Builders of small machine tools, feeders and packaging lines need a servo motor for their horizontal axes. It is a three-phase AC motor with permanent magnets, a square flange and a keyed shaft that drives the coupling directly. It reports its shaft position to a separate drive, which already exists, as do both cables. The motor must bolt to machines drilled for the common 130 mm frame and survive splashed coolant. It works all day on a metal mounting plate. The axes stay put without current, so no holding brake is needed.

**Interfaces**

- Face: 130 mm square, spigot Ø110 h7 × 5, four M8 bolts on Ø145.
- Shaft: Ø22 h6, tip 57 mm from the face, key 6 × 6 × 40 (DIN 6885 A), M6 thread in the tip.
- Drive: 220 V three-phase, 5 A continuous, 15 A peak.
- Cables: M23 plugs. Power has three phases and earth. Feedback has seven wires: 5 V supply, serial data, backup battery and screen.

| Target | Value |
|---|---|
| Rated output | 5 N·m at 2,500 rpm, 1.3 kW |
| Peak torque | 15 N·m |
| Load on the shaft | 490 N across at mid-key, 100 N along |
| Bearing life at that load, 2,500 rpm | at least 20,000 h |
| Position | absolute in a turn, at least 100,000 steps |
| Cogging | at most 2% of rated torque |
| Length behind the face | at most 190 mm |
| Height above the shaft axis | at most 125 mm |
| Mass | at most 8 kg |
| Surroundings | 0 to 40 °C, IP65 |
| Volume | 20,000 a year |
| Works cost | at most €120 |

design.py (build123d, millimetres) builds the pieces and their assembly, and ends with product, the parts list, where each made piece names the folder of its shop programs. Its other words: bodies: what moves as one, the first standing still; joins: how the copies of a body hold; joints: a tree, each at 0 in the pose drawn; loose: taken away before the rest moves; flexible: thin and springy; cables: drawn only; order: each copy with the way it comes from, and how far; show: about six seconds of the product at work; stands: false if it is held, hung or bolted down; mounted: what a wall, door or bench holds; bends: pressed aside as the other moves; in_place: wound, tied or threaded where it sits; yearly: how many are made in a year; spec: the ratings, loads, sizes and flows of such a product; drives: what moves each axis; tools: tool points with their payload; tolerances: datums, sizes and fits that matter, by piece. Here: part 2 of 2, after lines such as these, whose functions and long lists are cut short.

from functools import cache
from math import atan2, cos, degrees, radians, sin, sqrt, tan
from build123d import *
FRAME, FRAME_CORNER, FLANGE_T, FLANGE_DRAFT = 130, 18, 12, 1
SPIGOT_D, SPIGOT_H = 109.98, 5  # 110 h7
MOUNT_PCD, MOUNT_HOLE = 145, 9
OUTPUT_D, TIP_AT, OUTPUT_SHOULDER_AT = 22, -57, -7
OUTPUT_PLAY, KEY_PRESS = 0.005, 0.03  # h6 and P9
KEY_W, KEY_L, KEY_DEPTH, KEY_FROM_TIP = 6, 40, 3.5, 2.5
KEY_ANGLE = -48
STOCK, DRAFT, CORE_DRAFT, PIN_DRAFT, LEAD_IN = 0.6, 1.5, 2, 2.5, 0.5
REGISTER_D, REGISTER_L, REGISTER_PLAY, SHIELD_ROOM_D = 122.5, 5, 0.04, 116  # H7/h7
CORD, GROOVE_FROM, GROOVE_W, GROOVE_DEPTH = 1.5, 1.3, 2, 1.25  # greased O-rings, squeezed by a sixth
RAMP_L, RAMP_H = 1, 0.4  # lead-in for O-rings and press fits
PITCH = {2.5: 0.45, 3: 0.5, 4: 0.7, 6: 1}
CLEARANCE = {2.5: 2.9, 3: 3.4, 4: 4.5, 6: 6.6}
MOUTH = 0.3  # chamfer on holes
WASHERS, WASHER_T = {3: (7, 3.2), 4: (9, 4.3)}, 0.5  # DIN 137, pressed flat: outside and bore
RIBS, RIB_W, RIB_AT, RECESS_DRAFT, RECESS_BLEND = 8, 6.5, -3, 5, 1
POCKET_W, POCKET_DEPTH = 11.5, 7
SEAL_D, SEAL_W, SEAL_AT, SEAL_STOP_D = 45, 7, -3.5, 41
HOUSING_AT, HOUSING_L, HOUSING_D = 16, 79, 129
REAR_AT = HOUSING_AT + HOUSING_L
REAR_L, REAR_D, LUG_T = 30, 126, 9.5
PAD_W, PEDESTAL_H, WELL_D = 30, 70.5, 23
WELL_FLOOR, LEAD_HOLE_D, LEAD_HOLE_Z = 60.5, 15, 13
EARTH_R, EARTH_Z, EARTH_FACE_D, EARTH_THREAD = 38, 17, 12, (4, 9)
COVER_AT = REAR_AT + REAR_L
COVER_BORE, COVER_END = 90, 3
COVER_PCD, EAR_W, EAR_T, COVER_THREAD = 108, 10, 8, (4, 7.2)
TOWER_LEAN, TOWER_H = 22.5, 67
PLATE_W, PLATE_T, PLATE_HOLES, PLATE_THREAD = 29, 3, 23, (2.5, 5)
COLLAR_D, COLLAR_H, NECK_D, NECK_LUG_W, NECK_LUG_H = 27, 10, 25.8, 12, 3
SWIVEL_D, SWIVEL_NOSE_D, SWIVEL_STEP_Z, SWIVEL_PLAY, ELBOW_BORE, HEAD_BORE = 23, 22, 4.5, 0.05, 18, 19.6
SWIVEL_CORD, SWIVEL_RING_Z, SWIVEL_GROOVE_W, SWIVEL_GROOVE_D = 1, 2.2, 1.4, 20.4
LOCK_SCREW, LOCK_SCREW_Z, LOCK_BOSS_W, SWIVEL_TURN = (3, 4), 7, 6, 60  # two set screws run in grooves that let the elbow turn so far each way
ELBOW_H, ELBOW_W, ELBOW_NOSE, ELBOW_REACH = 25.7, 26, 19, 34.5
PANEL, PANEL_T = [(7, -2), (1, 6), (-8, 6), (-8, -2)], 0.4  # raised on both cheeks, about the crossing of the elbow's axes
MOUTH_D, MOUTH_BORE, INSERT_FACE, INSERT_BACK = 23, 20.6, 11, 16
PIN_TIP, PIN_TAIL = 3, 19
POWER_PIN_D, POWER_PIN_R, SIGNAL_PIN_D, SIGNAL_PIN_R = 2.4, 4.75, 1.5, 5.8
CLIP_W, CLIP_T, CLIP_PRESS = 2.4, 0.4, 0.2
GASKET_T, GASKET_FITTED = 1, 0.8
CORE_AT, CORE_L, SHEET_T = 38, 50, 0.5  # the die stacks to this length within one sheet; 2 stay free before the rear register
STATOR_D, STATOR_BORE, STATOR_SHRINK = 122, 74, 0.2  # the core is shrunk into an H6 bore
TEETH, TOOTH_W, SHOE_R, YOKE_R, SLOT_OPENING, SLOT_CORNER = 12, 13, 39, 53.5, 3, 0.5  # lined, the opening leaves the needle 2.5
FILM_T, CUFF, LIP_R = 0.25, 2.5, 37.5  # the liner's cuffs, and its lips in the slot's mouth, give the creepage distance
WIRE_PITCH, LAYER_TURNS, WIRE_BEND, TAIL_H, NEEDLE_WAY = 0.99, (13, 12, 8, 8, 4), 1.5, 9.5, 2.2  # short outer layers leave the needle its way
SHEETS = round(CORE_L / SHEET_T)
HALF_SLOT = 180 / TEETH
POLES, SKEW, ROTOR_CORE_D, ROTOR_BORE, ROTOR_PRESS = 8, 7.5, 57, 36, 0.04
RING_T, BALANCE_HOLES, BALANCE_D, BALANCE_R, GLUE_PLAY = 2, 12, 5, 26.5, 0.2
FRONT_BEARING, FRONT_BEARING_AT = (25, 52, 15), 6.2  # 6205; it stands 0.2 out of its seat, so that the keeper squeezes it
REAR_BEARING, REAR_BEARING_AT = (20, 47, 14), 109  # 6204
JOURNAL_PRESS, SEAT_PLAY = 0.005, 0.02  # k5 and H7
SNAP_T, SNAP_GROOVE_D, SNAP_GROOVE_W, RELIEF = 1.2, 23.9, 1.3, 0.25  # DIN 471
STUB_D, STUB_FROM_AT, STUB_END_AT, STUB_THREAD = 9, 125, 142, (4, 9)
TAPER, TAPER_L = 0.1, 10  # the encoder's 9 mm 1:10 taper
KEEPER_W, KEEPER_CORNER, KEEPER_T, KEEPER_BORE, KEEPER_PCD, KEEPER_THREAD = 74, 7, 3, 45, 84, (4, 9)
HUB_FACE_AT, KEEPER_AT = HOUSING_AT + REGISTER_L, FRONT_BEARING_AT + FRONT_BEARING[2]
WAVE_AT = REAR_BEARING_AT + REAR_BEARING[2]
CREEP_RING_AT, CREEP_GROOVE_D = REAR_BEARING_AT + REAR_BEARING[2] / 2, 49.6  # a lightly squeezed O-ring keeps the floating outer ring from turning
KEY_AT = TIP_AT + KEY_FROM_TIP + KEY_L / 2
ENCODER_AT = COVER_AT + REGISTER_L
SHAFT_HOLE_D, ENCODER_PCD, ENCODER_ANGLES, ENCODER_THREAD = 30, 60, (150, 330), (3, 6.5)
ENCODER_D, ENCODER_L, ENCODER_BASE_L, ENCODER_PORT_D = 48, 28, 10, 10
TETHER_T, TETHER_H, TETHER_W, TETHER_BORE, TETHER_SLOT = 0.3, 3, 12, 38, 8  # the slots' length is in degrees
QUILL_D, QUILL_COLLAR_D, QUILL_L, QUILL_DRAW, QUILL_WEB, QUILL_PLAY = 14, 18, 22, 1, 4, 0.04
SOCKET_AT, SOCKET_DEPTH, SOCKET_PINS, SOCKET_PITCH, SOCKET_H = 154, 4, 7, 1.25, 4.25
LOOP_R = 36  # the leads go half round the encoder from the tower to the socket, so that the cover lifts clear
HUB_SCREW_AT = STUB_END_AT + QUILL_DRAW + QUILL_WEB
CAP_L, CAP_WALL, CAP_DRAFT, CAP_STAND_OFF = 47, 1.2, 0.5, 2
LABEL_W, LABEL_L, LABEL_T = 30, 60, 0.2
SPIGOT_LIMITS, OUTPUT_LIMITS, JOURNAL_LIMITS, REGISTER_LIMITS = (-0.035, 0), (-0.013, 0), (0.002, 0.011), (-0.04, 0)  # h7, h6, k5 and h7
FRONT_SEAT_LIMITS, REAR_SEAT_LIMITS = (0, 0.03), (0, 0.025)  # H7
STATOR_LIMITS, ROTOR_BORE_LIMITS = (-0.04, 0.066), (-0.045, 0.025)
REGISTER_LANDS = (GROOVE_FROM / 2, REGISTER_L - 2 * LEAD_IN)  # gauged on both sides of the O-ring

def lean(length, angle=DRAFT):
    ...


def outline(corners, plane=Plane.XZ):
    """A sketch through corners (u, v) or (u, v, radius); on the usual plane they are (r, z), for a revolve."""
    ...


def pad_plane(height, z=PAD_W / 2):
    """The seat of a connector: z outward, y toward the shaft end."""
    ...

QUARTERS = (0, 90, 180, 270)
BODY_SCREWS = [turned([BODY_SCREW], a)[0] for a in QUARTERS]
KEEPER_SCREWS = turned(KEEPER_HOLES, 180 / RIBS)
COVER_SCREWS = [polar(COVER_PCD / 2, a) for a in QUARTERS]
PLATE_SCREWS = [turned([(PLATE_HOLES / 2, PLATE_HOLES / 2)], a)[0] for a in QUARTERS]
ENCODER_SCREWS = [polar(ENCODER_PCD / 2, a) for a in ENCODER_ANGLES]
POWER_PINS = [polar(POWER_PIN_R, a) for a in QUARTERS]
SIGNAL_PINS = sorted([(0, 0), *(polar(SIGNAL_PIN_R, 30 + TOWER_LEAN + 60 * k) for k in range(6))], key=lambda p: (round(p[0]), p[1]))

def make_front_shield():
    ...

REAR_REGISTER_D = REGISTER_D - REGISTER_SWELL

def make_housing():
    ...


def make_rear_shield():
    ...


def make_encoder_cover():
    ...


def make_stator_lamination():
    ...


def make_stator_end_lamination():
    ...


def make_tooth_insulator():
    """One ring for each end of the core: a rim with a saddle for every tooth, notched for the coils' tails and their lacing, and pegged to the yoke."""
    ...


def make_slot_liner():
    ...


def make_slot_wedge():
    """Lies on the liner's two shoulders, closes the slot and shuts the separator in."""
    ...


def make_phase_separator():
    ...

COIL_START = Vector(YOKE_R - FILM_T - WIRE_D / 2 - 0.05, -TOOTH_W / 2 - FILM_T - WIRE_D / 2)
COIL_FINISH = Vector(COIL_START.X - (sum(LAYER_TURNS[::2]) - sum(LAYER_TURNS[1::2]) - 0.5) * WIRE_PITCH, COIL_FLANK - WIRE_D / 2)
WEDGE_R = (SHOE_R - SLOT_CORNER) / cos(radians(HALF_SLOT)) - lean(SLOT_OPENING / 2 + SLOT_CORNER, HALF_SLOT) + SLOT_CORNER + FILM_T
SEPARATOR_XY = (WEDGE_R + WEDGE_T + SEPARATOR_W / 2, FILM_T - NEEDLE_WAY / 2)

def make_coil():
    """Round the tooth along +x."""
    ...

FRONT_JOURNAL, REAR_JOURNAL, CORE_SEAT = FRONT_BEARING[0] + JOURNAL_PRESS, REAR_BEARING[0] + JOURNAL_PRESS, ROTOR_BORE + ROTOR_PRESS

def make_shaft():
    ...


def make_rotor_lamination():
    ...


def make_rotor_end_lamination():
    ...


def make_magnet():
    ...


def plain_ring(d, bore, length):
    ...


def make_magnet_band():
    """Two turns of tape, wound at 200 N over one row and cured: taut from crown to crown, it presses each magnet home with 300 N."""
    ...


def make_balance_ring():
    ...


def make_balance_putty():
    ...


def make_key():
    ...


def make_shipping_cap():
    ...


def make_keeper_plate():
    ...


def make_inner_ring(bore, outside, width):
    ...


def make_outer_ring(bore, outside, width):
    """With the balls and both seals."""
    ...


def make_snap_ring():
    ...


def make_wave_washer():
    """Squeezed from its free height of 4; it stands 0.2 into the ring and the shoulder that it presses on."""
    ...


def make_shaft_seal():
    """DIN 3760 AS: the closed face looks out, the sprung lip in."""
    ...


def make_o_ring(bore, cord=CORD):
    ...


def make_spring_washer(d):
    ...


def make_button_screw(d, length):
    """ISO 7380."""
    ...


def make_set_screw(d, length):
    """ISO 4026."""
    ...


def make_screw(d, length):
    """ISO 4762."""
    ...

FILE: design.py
# Encoder: a closed unit, aligned by its maker, whose hub runs in bearings of its own. Its inside is left out
# Body and spring plate stand on the rear shield's face, with the socket on +y; the hub has z from the shaft's end.

def quill_corners(play):
    r, collar = QUILL_D / 2 + play, QUILL_COLLAR_D / 2 + play
    return [(r, -TAPER_L), (r, 2 - TAPER_L - play), (collar, 2 - TAPER_L - play), (collar, play), (r, play), (r, QUILL_L - TAPER_L + play)]


def make_encoder_body():
    """A metal base and a dust cap, with a port over the hub's screw."""
    r, seam, end = ENCODER_D / 2, TETHER_H + ENCODER_BASE_L, TETHER_H + ENCODER_L
    bore = [(x, max(z + STUB_END_AT - ENCODER_AT, TETHER_H)) for x, z in quill_corners(QUILL_PLAY)]
    with BuildPart() as body:
        revolve(outline([*bore, (ENCODER_PORT_D / 2, bore[-1][1]), (ENCODER_PORT_D / 2, end - LEAD_IN), (ENCODER_PORT_D / 2 + LEAD_IN, end), (r - 0.3, end, 1.5), (r - 0.3, seam), (r, seam), (r, TETHER_H)]), Axis.Z)
        with Locations((0, r - SOCKET_DEPTH, SOCKET_AT - ENCODER_AT)):
            Box(PLUG_W + 2, SOCKET_DEPTH, SOCKET_H + 1, align=(Align.CENTER, Align.MIN, Align.MIN), mode=Mode.SUBTRACT)
    return body.part


def make_encoder_spring_plate():
    """Keeps the body from turning and lets it follow the shaft: a free ring with two feet on the shield and, square to them, two leaves fast to the body."""
    r, toe, low, t = ENCODER_D / 2, ENCODER_PCD / 2 + 4, TETHER_H / 2, TETHER_T
    root, tip = TETHER_BORE / 2 + 1, TETHER_H + ENCODER_BASE_L
    with BuildPart() as foot:
        extrude(outline([(root, low), (r + 1, low), (r + 1, 0), (toe, 0), (toe, t), (r + 1 + t, t), (r + 1 + t, low + t), (root, low + t)]), amount=TETHER_W / 2, both=True)
        with BuildSketch():
            with BuildLine(mode=Mode.PRIVATE):
                arc = CenterArc((0, 0), ENCODER_PCD / 2, -TETHER_SLOT / 2, TETHER_SLOT)
            SlotArc(arc, CLEARANCE[3])
        extrude(amount=t, both=True, mode=Mode.SUBTRACT)
    with BuildPart() as leaf:
        upright = [(r + 1, low + t), (r + 1, tip - 4), (r, tip - 3), (r, tip)]
        extrude(outline([(r + 1 + t, low), (root, low), (root, low + t), *upright, *[(y + t, z) for y, z in upright[:0:-1]]], Plane.YZ), amount=TETHER_W / 2, both=True)
    with BuildPart() as plate:
        with Locations((0, 0, low)):
            add(plain_ring(ENCODER_D, TETHER_BORE, t))
        with PolarLocations(0, len(ENCODER_ANGLES)):
            add([foot.part, leaf.part])
    return plate.part


def make_encoder_hub():
    """The screw draws it onto the taper; its floor stays clear of the shaft's end."""
    small, seat, well = (STUB_D - TAPER * (TAPER_L + QUILL_DRAW)) / 2, QUILL_DRAW + QUILL_WEB, ENCODER_PORT_D / 2
    with BuildPart() as hub:
        revolve(outline([*quill_corners(0), (well, QUILL_L - TAPER_L), (well, seat), (CLEARANCE[4] / 2, seat), (CLEARANCE[4] / 2, QUILL_DRAW), (small, QUILL_DRAW), (STUB_D / 2, -TAPER_L)]), Axis.Z)
    return hub.part


PLUG_W = (SOCKET_PINS + 1) * SOCKET_PITCH


def make_encoder_socket():
    """Side entry, its mouth toward +y; the plug's rib fits one way only."""
    with BuildPart() as socket:
        Box(PLUG_W + 2, SOCKET_DEPTH, SOCKET_H, align=(Align.CENTER, Align.CENTER, Align.MIN))
        add(make_encoder_plug(), mode=Mode.SUBTRACT)
    return socket.part


def make_encoder_plug():
    with BuildPart() as plug:
        with Locations((0, -1, 0.6)):
            Box(PLUG_W, 5.7, 2.8, align=(Align.CENTER, Align.MIN, Align.MIN))
            Box(4, 5.7, 4.2, align=(Align.CENTER, Align.MIN, Align.MIN))
    return plug.part


# Connectors: z up from the flange, the mouth toward +y. Inserts and pins have z inward from the mouth.

def connector_plate(thickness, bore):
    with BuildPart() as plate:
        with BuildSketch():
            RectangleRounded(PLATE_W, PLATE_W, (PLATE_W - PLATE_HOLES) / 2)
        extrude(amount=thickness)
        Hole(bore / 2)
        with Locations(*PLATE_SCREWS):
            Hole(1.5)
    return plate.part


def make_connector_gasket():
    return connector_plate(GASKET_T, WELL_D)


LOCK_SCREWS = [Rot(0, 0, a) * Pos(PLATE_W / 2, 0, LOCK_SCREW_Z) * Rot(0, 90, 0) for a in (0, 180)]


def make_connector_base():
    """Its bore is stepped, so that the swivel's O-ring passes the set screws' holes untouched."""
    r, bore, nose = COLLAR_D / 2, (SWIVEL_D + SWIVEL_PLAY) / 2, (SWIVEL_NOSE_D + SWIVEL_PLAY) / 2
    with BuildPart() as base:
        add(connector_plate(PLATE_T, ELBOW_BORE))
        fillet(base.faces().sort_by(Axis.Z)[-1].outer_wire().edges(), 0.6)
        revolve(outline([(0, PLATE_T), (r, PLATE_T), (r, COLLAR_H - 0.5), (r - 0.5, COLLAR_H), (0, COLLAR_H)]), Axis.Z)
        with BuildSketch(Plane.YZ):
            SlotCenterPoint((0, (PLATE_T + LOCK_SCREW_Z) / 2), (0, LOCK_SCREW_Z - 0.2), LOCK_BOSS_W)
        extrude(amount=PLATE_W / 2, both=True)
        revolve(outline([(0, 0), (nose, 0), (nose, SWIVEL_STEP_Z - RAMP_L), (bore, SWIVEL_STEP_Z), (bore, COLLAR_H - MOUTH), (bore + MOUTH, COLLAR_H), (0, COLLAR_H)]), Axis.Z, mode=Mode.SUBTRACT)
        with Locations(*LOCK_SCREWS):
            Hole(LOCK_SCREW[0] / 2, LOCK_SCREW[1])
    return base.part


def swivel_spigot():
    """The elbow's foot: an O-ring's groove, and above it two grooves for the set screws, whose ends stop the turn."""
    r, nose, root, half = SWIVEL_D / 2, SWIVEL_NOSE_D / 2, PLATE_W / 2 - LOCK_SCREW[1], LOCK_SCREW[0] / 2 + SWIVEL_PLAY
    arc = SWIVEL_TURN + degrees(atan2(half, r))
    with BuildPart() as spigot:
        revolve(outline([(0, MOUTH), (nose - MOUTH, MOUTH), (nose, 2 * MOUTH), (nose, SWIVEL_STEP_Z - LEAD_IN), (r, SWIVEL_STEP_Z), (r, COLLAR_H), (0, COLLAR_H)]), Axis.Z)
        with Locations((0, 0, SWIVEL_RING_Z - SWIVEL_GROOVE_W / 2)):
            add(plain_ring(COLLAR_D, SWIVEL_GROOVE_D, SWIVEL_GROOVE_W), mode=Mode.SUBTRACT)
        for side in (0, 180):
            revolve(outline([(root, LOCK_SCREW_Z - half), (r + 1, LOCK_SCREW_Z - half), (r + 1, LOCK_SCREW_Z + half), (root, LOCK_SCREW_Z + half)], Plane.XZ.rotated((0, 0, side - arc))), Axis.Z, 2 * arc, mode=Mode.SUBTRACT)
    return spigot.part


MOUTH_PLANE = Plane((0, ELBOW_REACH, ELBOW_H), x_dir=(1, 0, 0), z_dir=(0, -1, 0))


def make_connector_elbow():
    half, nose, r = ELBOW_W / 2, ELBOW_REACH - ELBOW_NOSE, MOUTH_D / 2
    side = Plane(MOUTH_PLANE.origin, x_dir=(1, 0, 0), z_dir=(0, 0, -1))
    axis = Axis(MOUTH_PLANE.origin, MOUTH_PLANE.z_dir)
    with BuildPart() as elbow:
        # Head: faceted above and behind, round below
        with BuildSketch(MOUTH_PLANE.offset(nose)):
            with BuildLine():
                Polyline((half, 0), (half, 7.5), (7.5, half + 0.3), (-7.5, half + 0.3), (-half, 7.5), (-half, 0))
                ThreePointArc((-half, 0), (0, -half), (half, 0))
            make_face()
        extrude(amount=ELBOW_NOSE + half, dir=MOUTH_PLANE.z_dir)
        extrude(outline([(ELBOW_NOSE, 0), (ELBOW_NOSE, ELBOW_H + half + 1), (5 - half, ELBOW_H + half + 1), (-half, ELBOW_H + half - 4), (-half, ELBOW_H - 1.5),
                         (-2, ELBOW_H - 1.5), (-2, 0)], Plane.YZ), amount=ELBOW_W, both=True, mode=Mode.INTERSECT)
        for way in (1, -1):
            extrude(outline([(way * (half - 5), -half - 1), (way * (half + 1), -half - 1), (way * (half + 1), 5 - half)], Plane.XY), amount=2 * ELBOW_H, dir=(0, 0, 1), mode=Mode.SUBTRACT)
        extrude(outline([(y, ELBOW_H + z, 0.8) for y, z in PANEL], Plane.YZ), amount=half + PANEL_T, both=True)
        # Neck with a lug on each side and its swivel spigot; threaded mouth with two beads
        revolve(outline([(0, COLLAR_H), (NECK_D / 2, COLLAR_H), (NECK_D / 2, ELBOW_H + 1), (0, ELBOW_H + 1)]), Axis.Z)
        with BuildSketch(Plane.XY.offset(COLLAR_H)):
            Circle(COLLAR_D / 2)
            Rectangle(PLATE_W, NECK_LUG_W, mode=Mode.INTERSECT)
        extrude(amount=NECK_LUG_H)
        add(swivel_spigot())
        revolve(outline([(0, 0), (r - 0.4, 0), (r, 0.4), (r, 9.5), (r + 1, 10), (r + 1, 11.3), (r, 11.5), (r, 13.3), (r + 1.3, 13.8), (r + 1.3, nose), (0, nose)], side), axis)
        revolve(outline([(0, 0), (MOUTH_BORE / 2, 0), (MOUTH_BORE / 2, INSERT_BACK), (HEAD_BORE / 2, INSERT_BACK), (HEAD_BORE / 2, ELBOW_REACH + 10, 3), (0, ELBOW_REACH + 10)], side), axis, mode=Mode.SUBTRACT)
        Cylinder(ELBOW_BORE / 2, ELBOW_H, align=(Align.CENTER, Align.CENTER, Align.MIN), mode=Mode.SUBTRACT)
    return elbow.part


def make_connector_insert(pins, d):
    r = MOUTH_BORE / 2
    with BuildPart() as insert:
        revolve(outline([(0, INSERT_FACE), (r - 0.7, INSERT_FACE), (r - 0.7, 0.6), (r, 0.6), (r, INSERT_BACK), (0, INSERT_BACK)]), Axis.Z)
        with Locations((0, r - 1, 1)):
            Box(2, 1.4, INSERT_FACE, align=(Align.CENTER, Align.CENTER, Align.MIN))
        with Locations(*pins):
            Hole(d / 2)
    return insert.part


def make_connector_pin(d):
    with BuildPart() as pin:
        revolve(outline([(0, PIN_TIP), (d / 2, PIN_TIP, 0.4 * d), (d / 2, PIN_TAIL), (0, PIN_TAIL)]), Axis.Z)
    return pin.part


def make_earth_clip():
    """Sits on the earth pin behind the insert, and springs against the shell."""
    wall = HEAD_BORE / 2
    with BuildPart() as clip:
        with BuildSketch(Plane.XY.offset(INSERT_BACK)):
            with Locations(POWER_PINS[1]):
                Circle(POWER_PIN_D / 2 + 2 * CLIP_T)
                Rectangle(CLIP_W, wall - 1 - POWER_PIN_R, align=(Align.CENTER, Align.MIN))
                Circle(POWER_PIN_D / 2, mode=Mode.SUBTRACT)
        extrude(amount=CLIP_T)
        leaf = [(wall - 1, INSERT_BACK), (wall + CLIP_PRESS, INSERT_BACK + 6), (wall - 0.5, INSERT_BACK + 7.5)]
        extrude(outline(leaf + [(y - CLIP_T, z) for y, z in leaf[::-1]], Plane.YZ), amount=CLIP_W / 2, both=True)
    return clip.part


TERMINAL_T, TERMINAL_L = 0.8, 11


def make_earth_terminal():
    with BuildPart() as terminal:
        with BuildSketch():
            Circle(4)
            Rectangle(3, TERMINAL_L - 1, align=(Align.CENTER, Align.MIN))
            Circle(2.15, mode=Mode.SUBTRACT)
        extrude(amount=TERMINAL_T)
        with BuildSketch(Plane.XZ.offset(-TERMINAL_L)):
            with Locations((0, 1.8)):
                Circle(1.7)
        extrude(amount=5)
    return terminal.part


def make_rating_plate():
    r = HOUSING_D / 2
    arc = degrees(LABEL_W / (r + LABEL_T / 2))
    with BuildPart() as plate:
        revolve(outline([(r, 0), (r + LABEL_T, 0), (r + LABEL_T, LABEL_L), (r, LABEL_L)], Plane.XZ.rotated((0, 0, -arc / 2))), Axis.Z, arc)
    return plate.part


# Places

MOTOR = Plane((0, 0, FRAME / 2), x_dir=(-1, 0, 0), z_dir=(0, 1, 0)).location
OVER = Rot(180, 0, 0)


def at(z, angle=0, xy=(0, 0)):
    """On the motor's axis, z behind the flange face, turned about it and then moved aside."""
    return MOTOR * Rot(0, 0, angle) * Pos(*xy, z)


TOOTH_ANGLES = [360 / TEETH * k for k in range(TEETH)]
CORE_MIDDLE_AT = CORE_AT + CORE_L / 2
ROWS = [at(CORE_AT, KEY_ANGLE), at(CORE_AT + CORE_L, KEY_ANGLE) * OVER]
SEATS = [at(REAR_AT) * pad_plane(PEDESTAL_H + GASKET_FITTED).location, at(COVER_AT, -TOWER_LEAN) * pad_plane(TOWER_H + GASKET_FITTED).location]
POWER_MOUTH, SIGNAL_MOUTH = (seat * MOUTH_PLANE.location for seat in SEATS)
ENCODER = at(ENCODER_AT, ENCODER_ANGLES[0])
SOCKET = at(SOCKET_AT, ENCODER_ANGLES[0], (0, (ENCODER_D - SOCKET_DEPTH) / 2))
TERMINAL = at(REAR_AT + EARTH_Z, 0, (0, EARTH_R)) * Rot(0, 180, 0)

if __name__ == "__main__":
    stator_sheet, rotor_sheet, rotor_end = make_stator_lamination(), make_rotor_lamination(), make_rotor_end_lamination()
    insulator, liner, wedge, separator, coil = make_tooth_insulator(), make_slot_liner(), make_slot_wedge(), make_phase_separator(), make_coil()
    magnet, band, balance_ring, putty = make_magnet(), make_magnet_band(), make_balance_ring(), make_balance_putty()
    shield_ring, swivel_ring = make_o_ring(REGISTER_D - 2 * GROOVE_DEPTH), make_o_ring(SWIVEL_NOSE_D - 2 * SWIVEL_CORD, SWIVEL_CORD)
    gasket, base, elbow = make_connector_gasket(), make_connector_base(), make_connector_elbow()
    power_pin, signal_pin = make_connector_pin(POWER_PIN_D), make_connector_pin(SIGNAL_PIN_D)
    m6x20, m4x14, m3x6, m2_5x8 = make_screw(6, 20), make_screw(4, 14), make_screw(3, 6), make_screw(2.5, 8)
    button_screw, set_screw, washer, small_washer = make_button_screw(4, 10), make_set_screw(*LOCK_SCREW), make_spring_washer(4), make_spring_washer(3)
    assembly = Compound(children=[
        at(HOUSING_AT) * make_housing(),  # Housing-1
        at(0) * make_front_shield(),  # Front shield-1
        at(REAR_AT) * make_rear_shield(),  # Rear shield-1
        at(COVER_AT, -TOWER_LEAN) * make_encoder_cover(),  # Encoder cover-1
        *[at(POCKET_DEPTH, 0, xy) * OVER * m6x20 for xy in BODY_SCREWS],  # Front screw
        *[at(REAR_AT + LUG_T, 0, xy) * m6x20 for xy in BODY_SCREWS],  # Rear screw
        *[at(COVER_AT + EAR_T, 0, xy) * m4x14 for xy in COVER_SCREWS],  # Cover screw
        at(HOUSING_AT + GROOVE_FROM + GROOVE_W / 2) * shield_ring,  # Shield O-ring-1
        at(REAR_AT - GROOVE_FROM - GROOVE_W / 2) * shield_ring,  # Shield O-ring-2
        at(COVER_AT + GROOVE_FROM + GROOVE_W / 2) * make_o_ring(COVER_BORE - 2 * CORD),  # Cover O-ring-1
        *[at(CORE_AT + k * SHEET_T) * stator_sheet for k in range(SHEETS - 1)],  # Stator lamination
        at(CORE_AT + CORE_L - SHEET_T) * make_stator_end_lamination(),  # Stator end lamination-1
        *[at(CORE_AT - CUFF, a + HALF_SLOT) * liner for a in TOOTH_ANGLES],  # Slot liner
        at(CORE_AT) * OVER * insulator,  # Tooth insulator-1
        at(CORE_AT + CORE_L) * insulator,  # Tooth insulator-2
        *[at(CORE_MIDDLE_AT, a) * coil for a in TOOTH_ANGLES],  # Coil
        *[at(CORE_MIDDLE_AT, a + HALF_SLOT, (WEDGE_R, 0)) * Plane.YZ.location * wedge for a in TOOTH_ANGLES],  # Slot wedge
        *[at(CORE_MIDDLE_AT, a + HALF_SLOT, SEPARATOR_XY) * Rot(90, 0, 0) * separator for a in TOOTH_ANGLES],  # Phase separator
        at(0, KEY_ANGLE) * make_shaft(),  # Shaft-1
        *[row * Pos(0, 0, k * SHEET_T) * rotor_sheet for row in ROWS for k in range(SHEETS // 2 - 1)],  # Rotor lamination
        *[row * Pos(0, 0, CORE_L / 2 - SHEET_T) * rotor_end for row in ROWS],  # Rotor end lamination
        *[row * Rot(0, 0, SKEW / 2 + 360 / POLES * k) * magnet for row in ROWS for k in range(POLES)],  # Rotor magnet
        *[row * OVER * balance_ring for row in ROWS],  # Balance ring
        *[row * OVER * Pos(-BALANCE_R, 0) * putty for row in ROWS],  # Balance putty
        *[row * Rot(0, 0, SKEW / 2) * band for row in ROWS],  # Magnet band
        at(FRONT_BEARING_AT) * make_inner_ring(*FRONT_BEARING),  # Front bearing inner ring-1
        at(FRONT_BEARING_AT) * make_outer_ring(*FRONT_BEARING),  # Front bearing outer ring-1
        at(REAR_BEARING_AT) * make_inner_ring(*REAR_BEARING),  # Rear bearing inner ring-1
        at(REAR_BEARING_AT) * make_outer_ring(*REAR_BEARING),  # Rear bearing outer ring-1
        at(FRONT_BEARING_AT - SNAP_T) * make_snap_ring(),  # Snap ring-1
        at(KEEPER_AT, 180 / RIBS) * make_keeper_plate(),  # Keeper plate-1
        *[at(KEEPER_AT + KEEPER_T, 0, xy) * washer for xy in KEEPER_SCREWS],  # Keeper washer
        *[at(KEEPER_AT + KEEPER_T + WASHER_T, 0, xy) * button_screw for xy in KEEPER_SCREWS],  # Keeper screw
        at(WAVE_AT) * make_wave_washer(),  # Wave washer-1
        at(CREEP_RING_AT) * make_o_ring(REAR_BEARING[1]),  # Bearing O-ring-1
        at(SEAL_AT) * make_shaft_seal(),  # Shaft seal-1
        at(KEY_AT, KEY_ANGLE, (OUTPUT_D / 2 - KEY_DEPTH, 0)) * make_key(),  # Key-1
        at(TIP_AT - CAP_STAND_OFF + CAP_L, KEY_ANGLE) * make_shipping_cap(),  # Shipping cap-1
        ENCODER * make_encoder_body(),  # Encoder body-1
        ENCODER * make_encoder_spring_plate(),  # Encoder spring plate-1
        at(STUB_END_AT) * make_encoder_hub(),  # Encoder hub-1
        at(HUB_SCREW_AT) * washer,  # Hub washer-1
        at(HUB_SCREW_AT + WASHER_T) * make_screw(4, 12),  # Hub screw-1
        SOCKET * make_encoder_socket(),  # Encoder socket-1
        SOCKET * make_encoder_plug(),  # Encoder plug-1
        *[at(ENCODER_AT + TETHER_T, 0, xy) * small_washer for xy in ENCODER_SCREWS],  # Encoder washer
        *[at(ENCODER_AT + TETHER_T + WASHER_T, 0, xy) * m3x6 for xy in ENCODER_SCREWS],  # Encoder screw
        *[seat * Pos(0, 0, -(GASKET_T + GASKET_FITTED) / 2) * gasket for seat in SEATS],  # Connector gasket
        *[seat * base for seat in SEATS],  # Connector base
        *[seat * Pos(x, y, PLATE_T) * m2_5x8 for seat in SEATS for x, y in PLATE_SCREWS],  # Connector screw
        *[seat * Pos(0, 0, SWIVEL_RING_Z) * swivel_ring for seat in SEATS],  # Swivel O-ring
        *[seat * place * set_screw for seat in SEATS for place in LOCK_SCREWS],  # Swivel screw
        SEATS[0] * elbow,  # Power connector-1
        POWER_MOUTH * make_connector_insert(POWER_PINS, POWER_PIN_D),  # Power insert-1
        *[POWER_MOUTH * Pos(x, y) * power_pin for x, y in POWER_PINS],  # Power pin
        POWER_MOUTH * make_earth_clip(),  # Earth clip-1
        SEATS[1] * elbow,  # Feedback connector-1
        SIGNAL_MOUTH * make_connector_insert(SIGNAL_PINS, SIGNAL_PIN_D),  # Feedback insert-1
        *[SIGNAL_MOUTH * Pos(x, y) * signal_pin for x, y in SIGNAL_PINS],  # Feedback pin
        TERMINAL * make_earth_terminal(),  # Earth terminal-1
        TERMINAL * Pos(0, 0, TERMINAL_T) * washer,  # Earth washer-1
        TERMINAL * Pos(0, 0, TERMINAL_T + WASHER_T) * make_screw(4, 8),  # Earth screw-1
        at(HOUSING_AT + (HOUSING_L - LABEL_L) / 2) * make_rating_plate(),  # Rating plate-1
    ])


# Wiring

def spot(place, x=0, y=0, z=0):
    return (place * Pos(x, y, z)).position


def wire(d, colour, corners, onward=()):
    """A lead through corners, each rounded to three and a half diameters, and onward through points with their directions."""
    ways = [(b - a).normalized() for a, b in zip(corners, corners[1:])]
    through = [(corners[0], ways[0])]
    for corner, into, out in zip(corners[1:], ways, ways[1:]):
        back = max(lean(3.5 * d, into.get_angle(out) / 2), d)
        through += [(corner - into * back, into), (corner + out * back, out)]
    through += [(corners[-1], ways[-1]), *onward]
    return {"d": d, "finish": f"{colour} plastic", "through": [["stator", [round(v, 2) for v in p], [round(v, 3) for v in way]] for p, way in through]}


def tail(tooth, which, z=CORE_AT + CORE_L + TAIL_H):
    return spot(at(z, tooth), which.X, which.Y)


def jumper(colour, tooth, to_tooth, to_tail, r, z):
    """A sleeved link from a coil's finish, behind the coil ends at radius r."""
    first, last = tooth + degrees(atan2(COIL_FINISH.Y, COIL_FINISH.X)) + 9, to_tooth + degrees(atan2(to_tail.Y, to_tail.X)) - 9
    steps = max(round((last - first) / 15), 1)
    run = [spot(at(z, first + (last - first) * k / steps), r) for k in range(steps + 1)]
    return wire(1.3, colour, [tail(tooth, COIL_FINISH), tail(tooth, COIL_FINISH, z), *run, tail(to_tooth, to_tail, z), tail(to_tooth, to_tail)])


LEAD_D, SLACK_R, SLACK_PITCH, SLACK_QUARTERS = 1.8, 7, 9, 6


def power_lead(colour, pin, level, corners):
    """From corners up through the pedestal to a power pin. 50 to 75 mm of slack are coiled in the elbow's neck, which the four leads leave one above the other."""
    quarters, top = SLACK_QUARTERS + level, ELBOW_H - (3 - level) * SLACK_PITCH / 4
    rise = degrees(atan2(SLACK_PITCH, radians(360) * SLACK_R))
    first, *coiled = [SEATS[0] * Rot(0, 0, -90 * k) * Pos(SLACK_R, 0, top - k * SLACK_PITCH / 4) * Rot(rise, 0, 0) for k in reversed(range(quarters))]
    onward = [(place.position, place.y_axis.direction) for place in (Pos(0, 0, -2) * first * Rot(2 * rise, 0, 0), *coiled)]
    well = Vector(corners[-1].X, corners[-1].Y, FRAME / 2 + WELL_FLOOR)
    return wire(LEAD_D, colour, [*corners, well], [*onward, (spot(POWER_MOUTH, *POWER_PINS[pin], PIN_TAIL), FRONT)])


def signal_lead(colour, k):
    """From a feedback pin, down the tower, half round the encoder and in to its place in the plug."""
    (x, y), place, height, steps = SIGNAL_PINS[k], (k - SOCKET_PINS // 2) * SOCKET_PITCH, 2, 6
    start, turn = COVER_AT + PAD_W / 2, ENCODER_ANGLES[0] + TOWER_LEAN
    tower, r = at(start, -TOWER_LEAN), LOOP_R - place
    down = [spot(SIGNAL_MOUTH, x, y, PIN_TAIL), spot(SIGNAL_MOUTH, x, y, ELBOW_REACH + y / 2), spot(tower, x, TOWER_H, y / 2), spot(tower, place, r)]
    loop = [spot(at(start + (SOCKET_AT + height - start) * n / steps, turn * n / steps - TOWER_LEAN), 0, r) for n in range(1, steps)]
    return wire(1, colour, [*down, *loop, spot(SOCKET, place, r - (ENCODER_D - SOCKET_DEPTH) / 2, height), spot(SOCKET, place, 4.7, height)])


def copies(piece, count, first=1):
    return [f"{piece}-{k}" for k in range(first, first + count)]


def put(names, way, travel):
    return {"put": [names] if isinstance(names, str) else names, "from": [round(v, 4) for v in way], "travel": travel}


def fit(d, z, size, nominal=None):
    """The band of the round face drawn d across at z: a grade on d, or limits on its nominal size."""
    return {"at": [-d / 2, 0, z], "size": [round(nominal + limit - d, 3) for limit in size] if nominal else size}


def elbow_group(k, name, contacts):
    return {"group": f"elbow {k + 1}", "steps": [{"put": [f"{name} connector-1", f"{name} insert-1", *contacts]}, put(f"Swivel O-ring-{k + 1}", -SEATS[k].z_axis.direction, 10)]}


def connector_steps(k):
    """The leads are drawn out through the elbow's mouth and their pins click into the insert, which is then pushed home from the front."""
    up = SEATS[k].z_axis.direction
    return [put(f"Connector gasket-{k + 1}", up, 20), put(f"Connector base-{k + 1}", up, 25), put(copies("Connector screw", 4, 4 * k + 1), up, 25), put(f"@elbow {k + 1}", up, 40),
            *[put(screw, (SEATS[k] * place).z_axis.direction, 10) for screw, place in zip(copies("Swivel screw", 2, 2 * k + 1), LOCK_SCREWS)]]


FRONT, REAR = (0, -1, 0), (0, 1, 0)
# Colour, first tooth, and the place of the jumpers; every third tooth belongs to a phase
PHASES, JUMPER_R, STAR_AT = [("red", 60, 103), ("yellow", 90, 105), ("blue", 120, 107)], 46, 109.5
STATOR_STACK = [*copies("Stator lamination", SHEETS - 1), "Stator end lamination-1"]
ROTOR_STACKS = [[*copies("Rotor lamination", SHEETS // 2 - 1, k * (SHEETS // 2 - 1) + 1), f"Rotor end lamination-{k + 1}"] for k in (0, 1)]
POWER_PART = "M23 swivel elbow for a flange receptacle, 3 pins and earth, shell bonded to the earth pin, 630 V 20 A, IP67"
SIGNAL_PART = "M23 swivel elbow for a flange receptacle, 7 pins, 125 V 5 A, IP67"
ENCODER_PART = "servo motor encoder 48 mm, optical, 17-bit absolute, RS-485, 5 V 150 mA, to 120 C with overheat alarm; own bearings, hollow 9 mm 1:10 taper, spring plate for 0.5 of end float and 0.1 of run-out"

product = {
    "name": "AC servo motor, 130 frame, 1.3 kW",
    "yearly": 20000,
    "pieces": {
        "Housing": {"folder": "housing", "material": "aluminium 6063-T6", "finish": "black paint"},
        "Front shield": {"folder": "front_shield", "material": "aluminium A380", "finish": "aluminium", "inside": "black paint"},  # black all over but for its turned faces
        "Rear shield": {"folder": "rear_shield", "material": "aluminium A380", "finish": "black paint"},
        "Encoder cover": {"folder": "encoder_cover", "material": "aluminium A380", "finish": "black paint"},
        "Stator lamination": {"folder": "stator_lamination", "material": "electrical steel M400-50A", "finish": "steel"},
        "Stator end lamination": {"folder": "stator_end_lamination", "material": "electrical steel M400-50A", "finish": "steel"},
        "Slot liner": {"folder": "slot_liner", "material": "PET", "finish": "#e8e2c8 plastic"},
        "Slot wedge": {"folder": "slot_wedge", "material": "PET", "finish": "#e8e2c8 plastic"},
        "Phase separator": {"folder": "phase_separator", "material": "PET", "finish": "#e8e2c8 plastic"},
        "Tooth insulator": {"folder": "tooth_insulator", "material": "PA6-GF30 V0", "finish": "#cdbb6e plastic"},
        "Coil": {"folder": "coil", "material": "copper", "finish": "copper", "flexible": True},  # enamelled wire
        "Shaft": {"folder": "shaft", "material": "steel C45", "finish": "steel"},
        "Rotor lamination": {"folder": "rotor_lamination", "material": "electrical steel M400-50A", "finish": "steel"},
        "Rotor end lamination": {"folder": "rotor_end_lamination", "material": "electrical steel M400-50A", "finish": "steel"},
        "Balance ring": {"folder": "balance_ring", "material": "aluminium 5052-H32", "finish": "aluminium"},
        "Keeper plate": {"folder": "keeper_plate", "material": "structural steel S355", "finish": "zinc steel"},
        "Shipping cap": {"folder": "shipping_cap", "material": "LDPE", "finish": "#62b4d2 plastic", "flexible": True},
        "Connector gasket": {"folder": "connector_gasket", "material": "rubber NBR", "finish": "black rubber"},
        "Rating plate": {"folder": "rating_plate", "material": "PET", "finish": "silver plastic"},
        "Rotor magnet": {"bought": "NdFeB N38SH arc magnet 22.4 x 25 x 7, nickel-plated", "finish": "nickel", "material": "neodymium", "grams": 24.3},  # north and south outward in turn, as one piece
        "Magnet band": {"bought": "resin-impregnated glass banding tape 25 x 0.25, class F", "finish": "#d9cfa3 plastic", "material": "glass-fibre epoxy", "grams": 5},
        "Balance putty": {"bought": "two-part epoxy balancing putty", "finish": "grey plastic", "material": "epoxy resin", "grams": 0.2},
        # Both bearings are sealed and greased for life; balls and seals go with the outer ring
        "Front bearing inner ring": {"bought": "BEARING 6205"},
        "Front bearing outer ring": {"bought": "BEARING 6205"},
        "Rear bearing inner ring": {"bought": "BEARING 6204"},
        "Rear bearing outer ring": {"bought": "BEARING 6204"},
        "Snap ring": {"bought": "circlip DIN 471 25 x 1.2", "finish": "blackened steel", "material": "spring steel", "grams": 1.9, "flexible": True},
        "Wave washer": {"bought": "wave spring washer 46.4 x 39.4 x 0.6 for a 6204 bearing, free height 4, 120 N", "finish": "blackened steel", "material": "spring steel", "grams": 2.2, "flexible": True},
        "Shaft seal": {"bought": "shaft seal DIN 3760 AS 25 x 45 x 7 FKM", "finish": "black rubber", "material": "rubber FKM", "grams": 13},  # with a steel case and a garter spring
        "Shield O-ring": {"bought": "ORING 120x1.5"},
        "Swivel O-ring": {"bought": "ORING 20x1"},
        "Cover O-ring": {"bought": "ORING 87x1.5"},
        "Bearing O-ring": {"bought": "ORING 47x1.5"},
        "Key": {"bought": "parallel key DIN 6885 A 6 x 6 x 40", "finish": "steel", "material": "steel C45", "grams": 11},
        **{f"{name} washer": {"bought": "DIN137 M4"} for name in ("Keeper", "Hub", "Earth")},  # captive on their screws
        "Encoder washer": {"bought": "DIN137 M3"},
        # All screws but the earth screw have a patch of threadlocker
        "Front screw": {"bought": "ISO4762 M6x20", "finish": "blackened steel"},
        "Rear screw": {"bought": "ISO4762 M6x20", "finish": "blackened steel"},
        "Cover screw": {"bought": "ISO4762 M4x14", "finish": "blackened steel"},
        "Keeper screw": {"bought": "ISO7380 M4x10"},  # low heads, which stay over 3 from the coils
        "Hub screw": {"bought": "ISO4762 M4x12"},
        "Earth screw": {"bought": "ISO4762 M4x8"},
        "Encoder screw": {"bought": "ISO4762 M3x6"},
        "Connector screw": {"bought": "ISO4762 M2.5x8", "finish": "blackened steel"},
        "Swivel screw": {"bought": "ISO4026 M3x4", "finish": "stainless steel"},
        "Encoder body": {"bought": ENCODER_PART, "finish": "dark grey plastic", "grams": 62},
        "Encoder spring plate": {"bought": ENCODER_PART, "finish": "stainless steel", "material": "stainless spring steel 301", "grams": 2.5},
        "Encoder hub": {"bought": ENCODER_PART, "finish": "stainless steel", "material": "stainless steel 303", "grams": 22},
        "Encoder socket": {"bought": ENCODER_PART, "finish": "ivory plastic", "material": "PA6", "grams": 0.3},
        "Encoder plug": {"bought": "keyed crimp plug for the encoder's socket, 7 pins at 1.25, 50 V 1 A, 125 C", "finish": "white plastic", "material": "PA6", "grams": 0.2},
        "Connector base": {"bought": "M23 receptacle flange 29 x 29 with lockable swivel socket", "finish": "nickel", "material": "zinc", "grams": 17,
                           "threads": [{"male": False, "d": LOCK_SCREW[0], "pitch": PITCH[LOCK_SCREW[0]], "from": [side * PLATE_W / 2, 0, LOCK_SCREW_Z], "to": [side * SWIVEL_D / 2, 0, LOCK_SCREW_Z]} for side in (1, -1)]},

        "Power connector": {"bought": POWER_PART, "finish": "nickel", "material": "zinc", "grams": 72},
        "Power insert": {"bought": POWER_PART, "finish": "black plastic", "material": "PBT-GF30 V0", "grams": 3},
        "Power pin": {"bought": POWER_PART, "finish": "nickel", "material": "brass C360", "grams": 0.6},
        "Earth clip": {"bought": POWER_PART, "finish": "nickel", "material": "phosphor bronze", "grams": 0.1, "flexible": True},
        "Feedback connector": {"bought": SIGNAL_PART, "finish": "nickel", "material": "zinc", "grams": 72},
        "Feedback insert": {"bought": SIGNAL_PART, "finish": "black plastic", "material": "PBT-GF30 V0", "grams": 3},
        "Feedback pin": {"bought": SIGNAL_PART, "finish": "nickel", "material": "brass C360", "grams": 0.2},
        "Earth terminal": {"bought": "crimp ring terminal DIN 46234 4-1", "finish": "tin", "material": "copper", "grams": 0.7},
    },
    "bodies": {
        "stator": ["Housing-1"],
        "rotor": ["Shaft-1", *ROTOR_STACKS[0], *ROTOR_STACKS[1], *copies("Rotor magnet", 2 * POLES), *copies("Balance ring", 2), *copies("Balance putty", 2), *copies("Magnet band", 2),
                  "Front bearing inner ring-1", "Rear bearing inner ring-1", "Snap ring-1", "Key-1", "Encoder hub-1", "Hub washer-1", "Hub screw-1"],
        "cap": ["Shipping cap-1"],
    },
    "joins": [
        *[[sheet, "Housing-1", "press"] for sheet in STATOR_STACK],  # the interlocked stack is shrunk in as one
        ["Tooth insulator-1", STATOR_STACK[0], "press"], ["Tooth insulator-2", STATOR_STACK[-1], "press"],  # the pegs grip in the outer five sheets
        # The class H impregnating varnish bonds the winding and its insulation to all that they touch
        *[[liner, STATOR_STACK[SHEETS // 2], "glue"] for liner in copies("Slot liner", TEETH)],
        *[[f"Slot wedge-{k + 1}", f"Slot liner-{k + 1}", "glue"] for k in range(TEETH)],
        *[[f"Coil-{k + 1}", f"Slot liner-{k + 1}", "glue"] for k in range(TEETH)],
        *[[f"Phase separator-{k + 1}", f"Coil-{k + 1}", "glue"] for k in range(TEETH)],
        *[[sheet, "Shaft-1", "press"] for stack in ROTOR_STACKS for sheet in stack],
        *[[f"Rotor magnet-{k + 1}", ROTOR_STACKS[k // POLES][SHEETS // 4], "glue"] for k in range(2 * POLES)],  # to its whole stack
        *[[f"Magnet band-{k // POLES + 1}", f"Rotor magnet-{k + 1}", "glue"] for k in range(2 * POLES)],  # by the tape's own resin
        *[[piece, f"Balance ring-{k}", "glue"] for k in (1, 2) for piece in ("Shaft-1", ROTOR_STACKS[k - 1][0], f"Balance putty-{k}")],
        ["Front bearing inner ring-1", "Shaft-1", "press"], ["Rear bearing inner ring-1", "Shaft-1", "press"],
        ["Bearing O-ring-1", "Rear shield-1", "press"], ["Rear bearing outer ring-1", "Bearing O-ring-1", "press"],  # by friction: the wave washer still slides the ring along
        ["Key-1", "Shaft-1", "press"], ["Shaft seal-1", "Front shield-1", "press"], ["Rating plate-1", "Housing-1", "glue"],
        ["Encoder plug-1", "Encoder socket-1", "press"],  # latched, and let go by a finger
    ],
    "joints": [
        {"name": "shaft", "type": "hinge", "on": "stator", "moves": "rotor", "at": [0, 0, FRAME / 2], "axis": FRONT},
        {"name": "cap", "type": "slide", "on": "rotor", "moves": "cap", "at": [0, TIP_AT, FRAME / 2], "axis": FRONT, "range": [0, 70], "loose": True},
    ],
    "bends": [["Shipping cap-1", "Shaft-1"]],
    "drives": [{"joint": "shaft", "by": ["Stator lamination-25", "Rotor magnet-1"], "rated": 5, "peak": 15, "speed": 2500 * 6, "brake": False}],
    "tools": [{"on": "Shaft-1", "at": [0, KEY_AT, FRAME / 2], "payload_kg": 50}],
    # Power: 220 V three-phase from the servo drive, 5 A rated and 15 A peak, by the 20 A connector and FEP leads of 1 mm2 to U, V and W;
    #   four coils in series a phase, their last ends linked in a star; earth to its own screw in the rear shield, and by a clip to the connector's shell.
    # Feedback: 5 V 150 mA from the drive, 3.6 V backup from the cable's battery, RS-485 data and screen, by the 7-pin connector to the encoder's plug.
    # Heat: 78 W in the hot copper at 5 A. Neither connector has pins left for a thermistor: the drive's I2t model and the encoder's overheat alarm guard the winding.
    # The motor has no brake, fan or stop button: the drive's safe torque off cuts the three phases.
    # Phase leads and links are soldered to the coils' tails, sleeved, laced to the insulator's notched rim and varnished; the feedback leads are laced into one band
    "cables": [
        power_lead("blue", 3, 0, [tail(120, COIL_START), tail(120, COIL_START, 109), spot(MOTOR, -5.5, 51, 109)]),
        power_lead("red", 2, 1, [tail(60, COIL_START), tail(60, COIL_START, 113), spot(MOTOR, 13, 47, 113), spot(MOTOR, 0, 52, 103.5)]),
        power_lead("yellow", 0, 2, [tail(90, COIL_START), spot(MOTOR, 5.5, COIL_START.X, 109)]),
        power_lead("green", 1, 3, [spot(TERMINAL, 0, TERMINAL_L, 1.8), spot(TERMINAL, 0, TERMINAL_L + 2.5, 1.8), spot(MOTOR, 0, 58, 113.5)]),
        *[jumper(colour, tooth + a, tooth + a + 90, COIL_START, JUMPER_R, z) for colour, tooth, z in PHASES for a in QUARTERS[:3]],
        *[jumper("black", tooth + 270, tooth + 270 + 360 / TEETH, COIL_FINISH, COIL_FINISH.length, STAR_AT) for _, tooth, _ in PHASES[:2]],
        *[signal_lead(colour, k) for k, colour in enumerate(("red", "black", "blue", "purple", "brown", "white", "grey"))],
    ],
    "order": [
        {"group": "stator", "steps": [
            *[put(sheet, REAR, 10) for sheet in STATOR_STACK],
            put(copies("Slot liner", TEETH), REAR, 60),
            put("Tooth insulator-1", FRONT, 15),
            put("Tooth insulator-2", REAR, 15),
            {"put": copies("Coil", TEETH), "in_place": "wound"},
            put(copies("Slot wedge", TEETH), REAR, 70),
            put(copies("Phase separator", TEETH), REAR, 75)]},
        {"group": "rear stack", "steps": [put(sheet, FRONT, 10) for sheet in ROTOR_STACKS[1]]},
        {"group": "front stack", "steps": [put(sheet, REAR, 10) for sheet in ROTOR_STACKS[0]]},
        {"group": "front shield", "steps": [  # on the bench, away from the magnets
            {"put": ["Front shield-1"]},
            put("Shield O-ring-1", REAR, 15),
            put(["Front bearing inner ring-1", "Front bearing outer ring-1"], REAR, 25),
            put("Keeper plate-1", REAR, 15),
            put(copies("Keeper washer", 4), REAR, 15),
            put(copies("Keeper screw", 4), REAR, 20)]},
        {"group": "rotor", "steps": [
            {"put": ["Shaft-1"]},
            put("Balance ring-2", FRONT, 155),
            put("@rear stack", FRONT, 155),
            put(copies("Rotor magnet", POLES, POLES + 1), FRONT, 40),
            put("@front stack", FRONT, 130),
            put(copies("Rotor magnet", POLES), FRONT, 40),
            put("Balance ring-1", FRONT, 105),
            *[{"put": [band], "in_place": "wound"} for band in copies("Magnet band", 2)],
            put("Balance putty-1", FRONT, 10),
            put("Balance putty-2", REAR, 10),
            put(["Rear bearing inner ring-1", "Rear bearing outer ring-1"], REAR, 45),
            put("@front shield", FRONT, 90),  # a sleeve through the seal's empty seat presses on the inner ring
            put("Snap ring-1", FRONT, 75)]},
        {"group": "rear shield", "steps": [
            {"put": ["Rear shield-1"]},
            put("Shield O-ring-2", FRONT, 15),
            put("Cover O-ring-1", REAR, 15),
            put("Wave washer-1", FRONT, 45),
            put("Bearing O-ring-1", FRONT, 35),
            put("Earth terminal-1", FRONT, 30),
            put("Earth washer-1", FRONT, 30),
            put("Earth screw-1", FRONT, 40)]},
        elbow_group(0, "Power", [*copies("Power pin", len(POWER_PINS)), "Earth clip-1"]),
        elbow_group(1, "Feedback", copies("Feedback pin", len(SIGNAL_PINS))),
        {"group": "cover", "steps": [{"put": ["Encoder cover-1"]}, *connector_steps(1)]},
        {"put": ["Housing-1"]},
        put("@stator", REAR, 80),  # into the housing at 150 C, with the leads on top within 2 degrees; the front register is then turned
        put("@rotor", FRONT, 140),
        put(copies("Front screw", 4), FRONT, 35),
        put("@rear shield", REAR, 65),  # the long leads go through the pedestal while it stands off, and are drawn up as it closes
        put(copies("Rear screw", 4), REAR, 50),
        put("Shaft seal-1", FRONT, 70),  # packed with bearing grease between and behind its lips
        *connector_steps(0),
        put(["Encoder body-1", "Encoder spring plate-1", "Encoder hub-1", "Encoder socket-1"], REAR, 25),
        put("Hub washer-1", REAR, 25),
        put("Hub screw-1", REAR, 35),  # with the shaft held by its keyway
        put(copies("Encoder washer", len(ENCODER_SCREWS)), REAR, 40),
        put(copies("Encoder screw", len(ENCODER_SCREWS)), REAR, 45),
        put("Encoder plug-1", SOCKET.y_axis.direction, 15),  # direct current from U to V and W then aligns the rotor, and the encoder stores that angle as its zero
        put("@cover", REAR, 60),
        put(copies("Cover screw", 4), REAR, 60),
        put("Key-1", at(0, KEY_ANGLE).x_axis.direction, 15),
        put("Rating plate-1", MOTOR.x_axis.direction, 15),
        put("Shipping cap-1", FRONT, 60),
    ],
    "show": [
        {"move": {"cap": 70}, "seconds": 1},
        {"move": {"shaft": 90}, "seconds": 0.6},
        {"move": {"shaft": 180}, "seconds": 0.6},
        {"move": {"shaft": -180}, "seconds": 1.3},
        {"move": {"shaft": 1080}, "seconds": 2.5, "steady": True},
    ],
    "spec": {
        "size": [FRAME, 231, 175], "grams": 6600, "volts": 220, "watts": 1300, "ip": 65,
        "mates": [["Front shield-1", f"PCD {MOUNT_PCD}"]],
        "loads": [{"joint": "shaft", "newton_metres": 15}, {"on": "Shaft-1", "newtons": 490, "way": [0, 0, -1], "at": [0, KEY_AT, FRAME / 2]}],
    },
    # Only the shrink holds the stator against the torque, and only their press keeps the rotor's core and the inner rings from fretting
    "tolerances": {
        "Housing": {"features": [fit(STATOR_D, CORE_MIDDLE_AT - HOUSING_AT, "H6"), fit(REGISTER_D, REGISTER_L / 2, "H7"), fit(REAR_REGISTER_D, HOUSING_L - REGISTER_L / 2, "H7")]},
        **{name: {"features": [fit(STATOR_D + STATOR_SHRINK, SHEET_T / 2, STATOR_LIMITS)]} for name in ("Stator lamination", "Stator end lamination")},
        **{name: {"features": [fit(ROTOR_BORE, SHEET_T / 2, ROTOR_BORE_LIMITS)]} for name in ("Rotor lamination", "Rotor end lamination")},
        "Shaft": {"features": [fit(OUTPUT_D - OUTPUT_PLAY, KEY_AT, OUTPUT_LIMITS, OUTPUT_D), fit(CORE_SEAT, CORE_MIDDLE_AT, "js5"),
                               fit(FRONT_JOURNAL, FRONT_BEARING_AT + FRONT_BEARING[2] / 2, JOURNAL_LIMITS, FRONT_BEARING[0]), fit(REAR_JOURNAL, CREEP_RING_AT, JOURNAL_LIMITS, REAR_BEARING[0])]},
        "Front shield": {"features": [fit(SPIGOT_D, -SPIGOT_H / 2, SPIGOT_LIMITS, round(SPIGOT_D)),
                                      fit(FRONT_BEARING[1] + SEAT_PLAY, FRONT_BEARING_AT + FRONT_BEARING[2] / 2, FRONT_SEAT_LIMITS, FRONT_BEARING[1]),
                                      *[fit(REGISTER_D - REGISTER_PLAY, HOUSING_AT + z, REGISTER_LIMITS, REGISTER_D) for z in REGISTER_LANDS]]},
        "Rear shield": {"features": [*[fit(REAR_BEARING[1] + SEAT_PLAY, CREEP_RING_AT - REAR_AT + z, REAR_SEAT_LIMITS, REAR_BEARING[1]) for z in (-GROOVE_W, GROOVE_W)],
                                     *[fit(REGISTER_D - REGISTER_PLAY, -z, REGISTER_LIMITS, REGISTER_D) for z in REGISTER_LANDS]]},
    },
    "stands": False,
    "mounted": ["Front shield-1"],
}
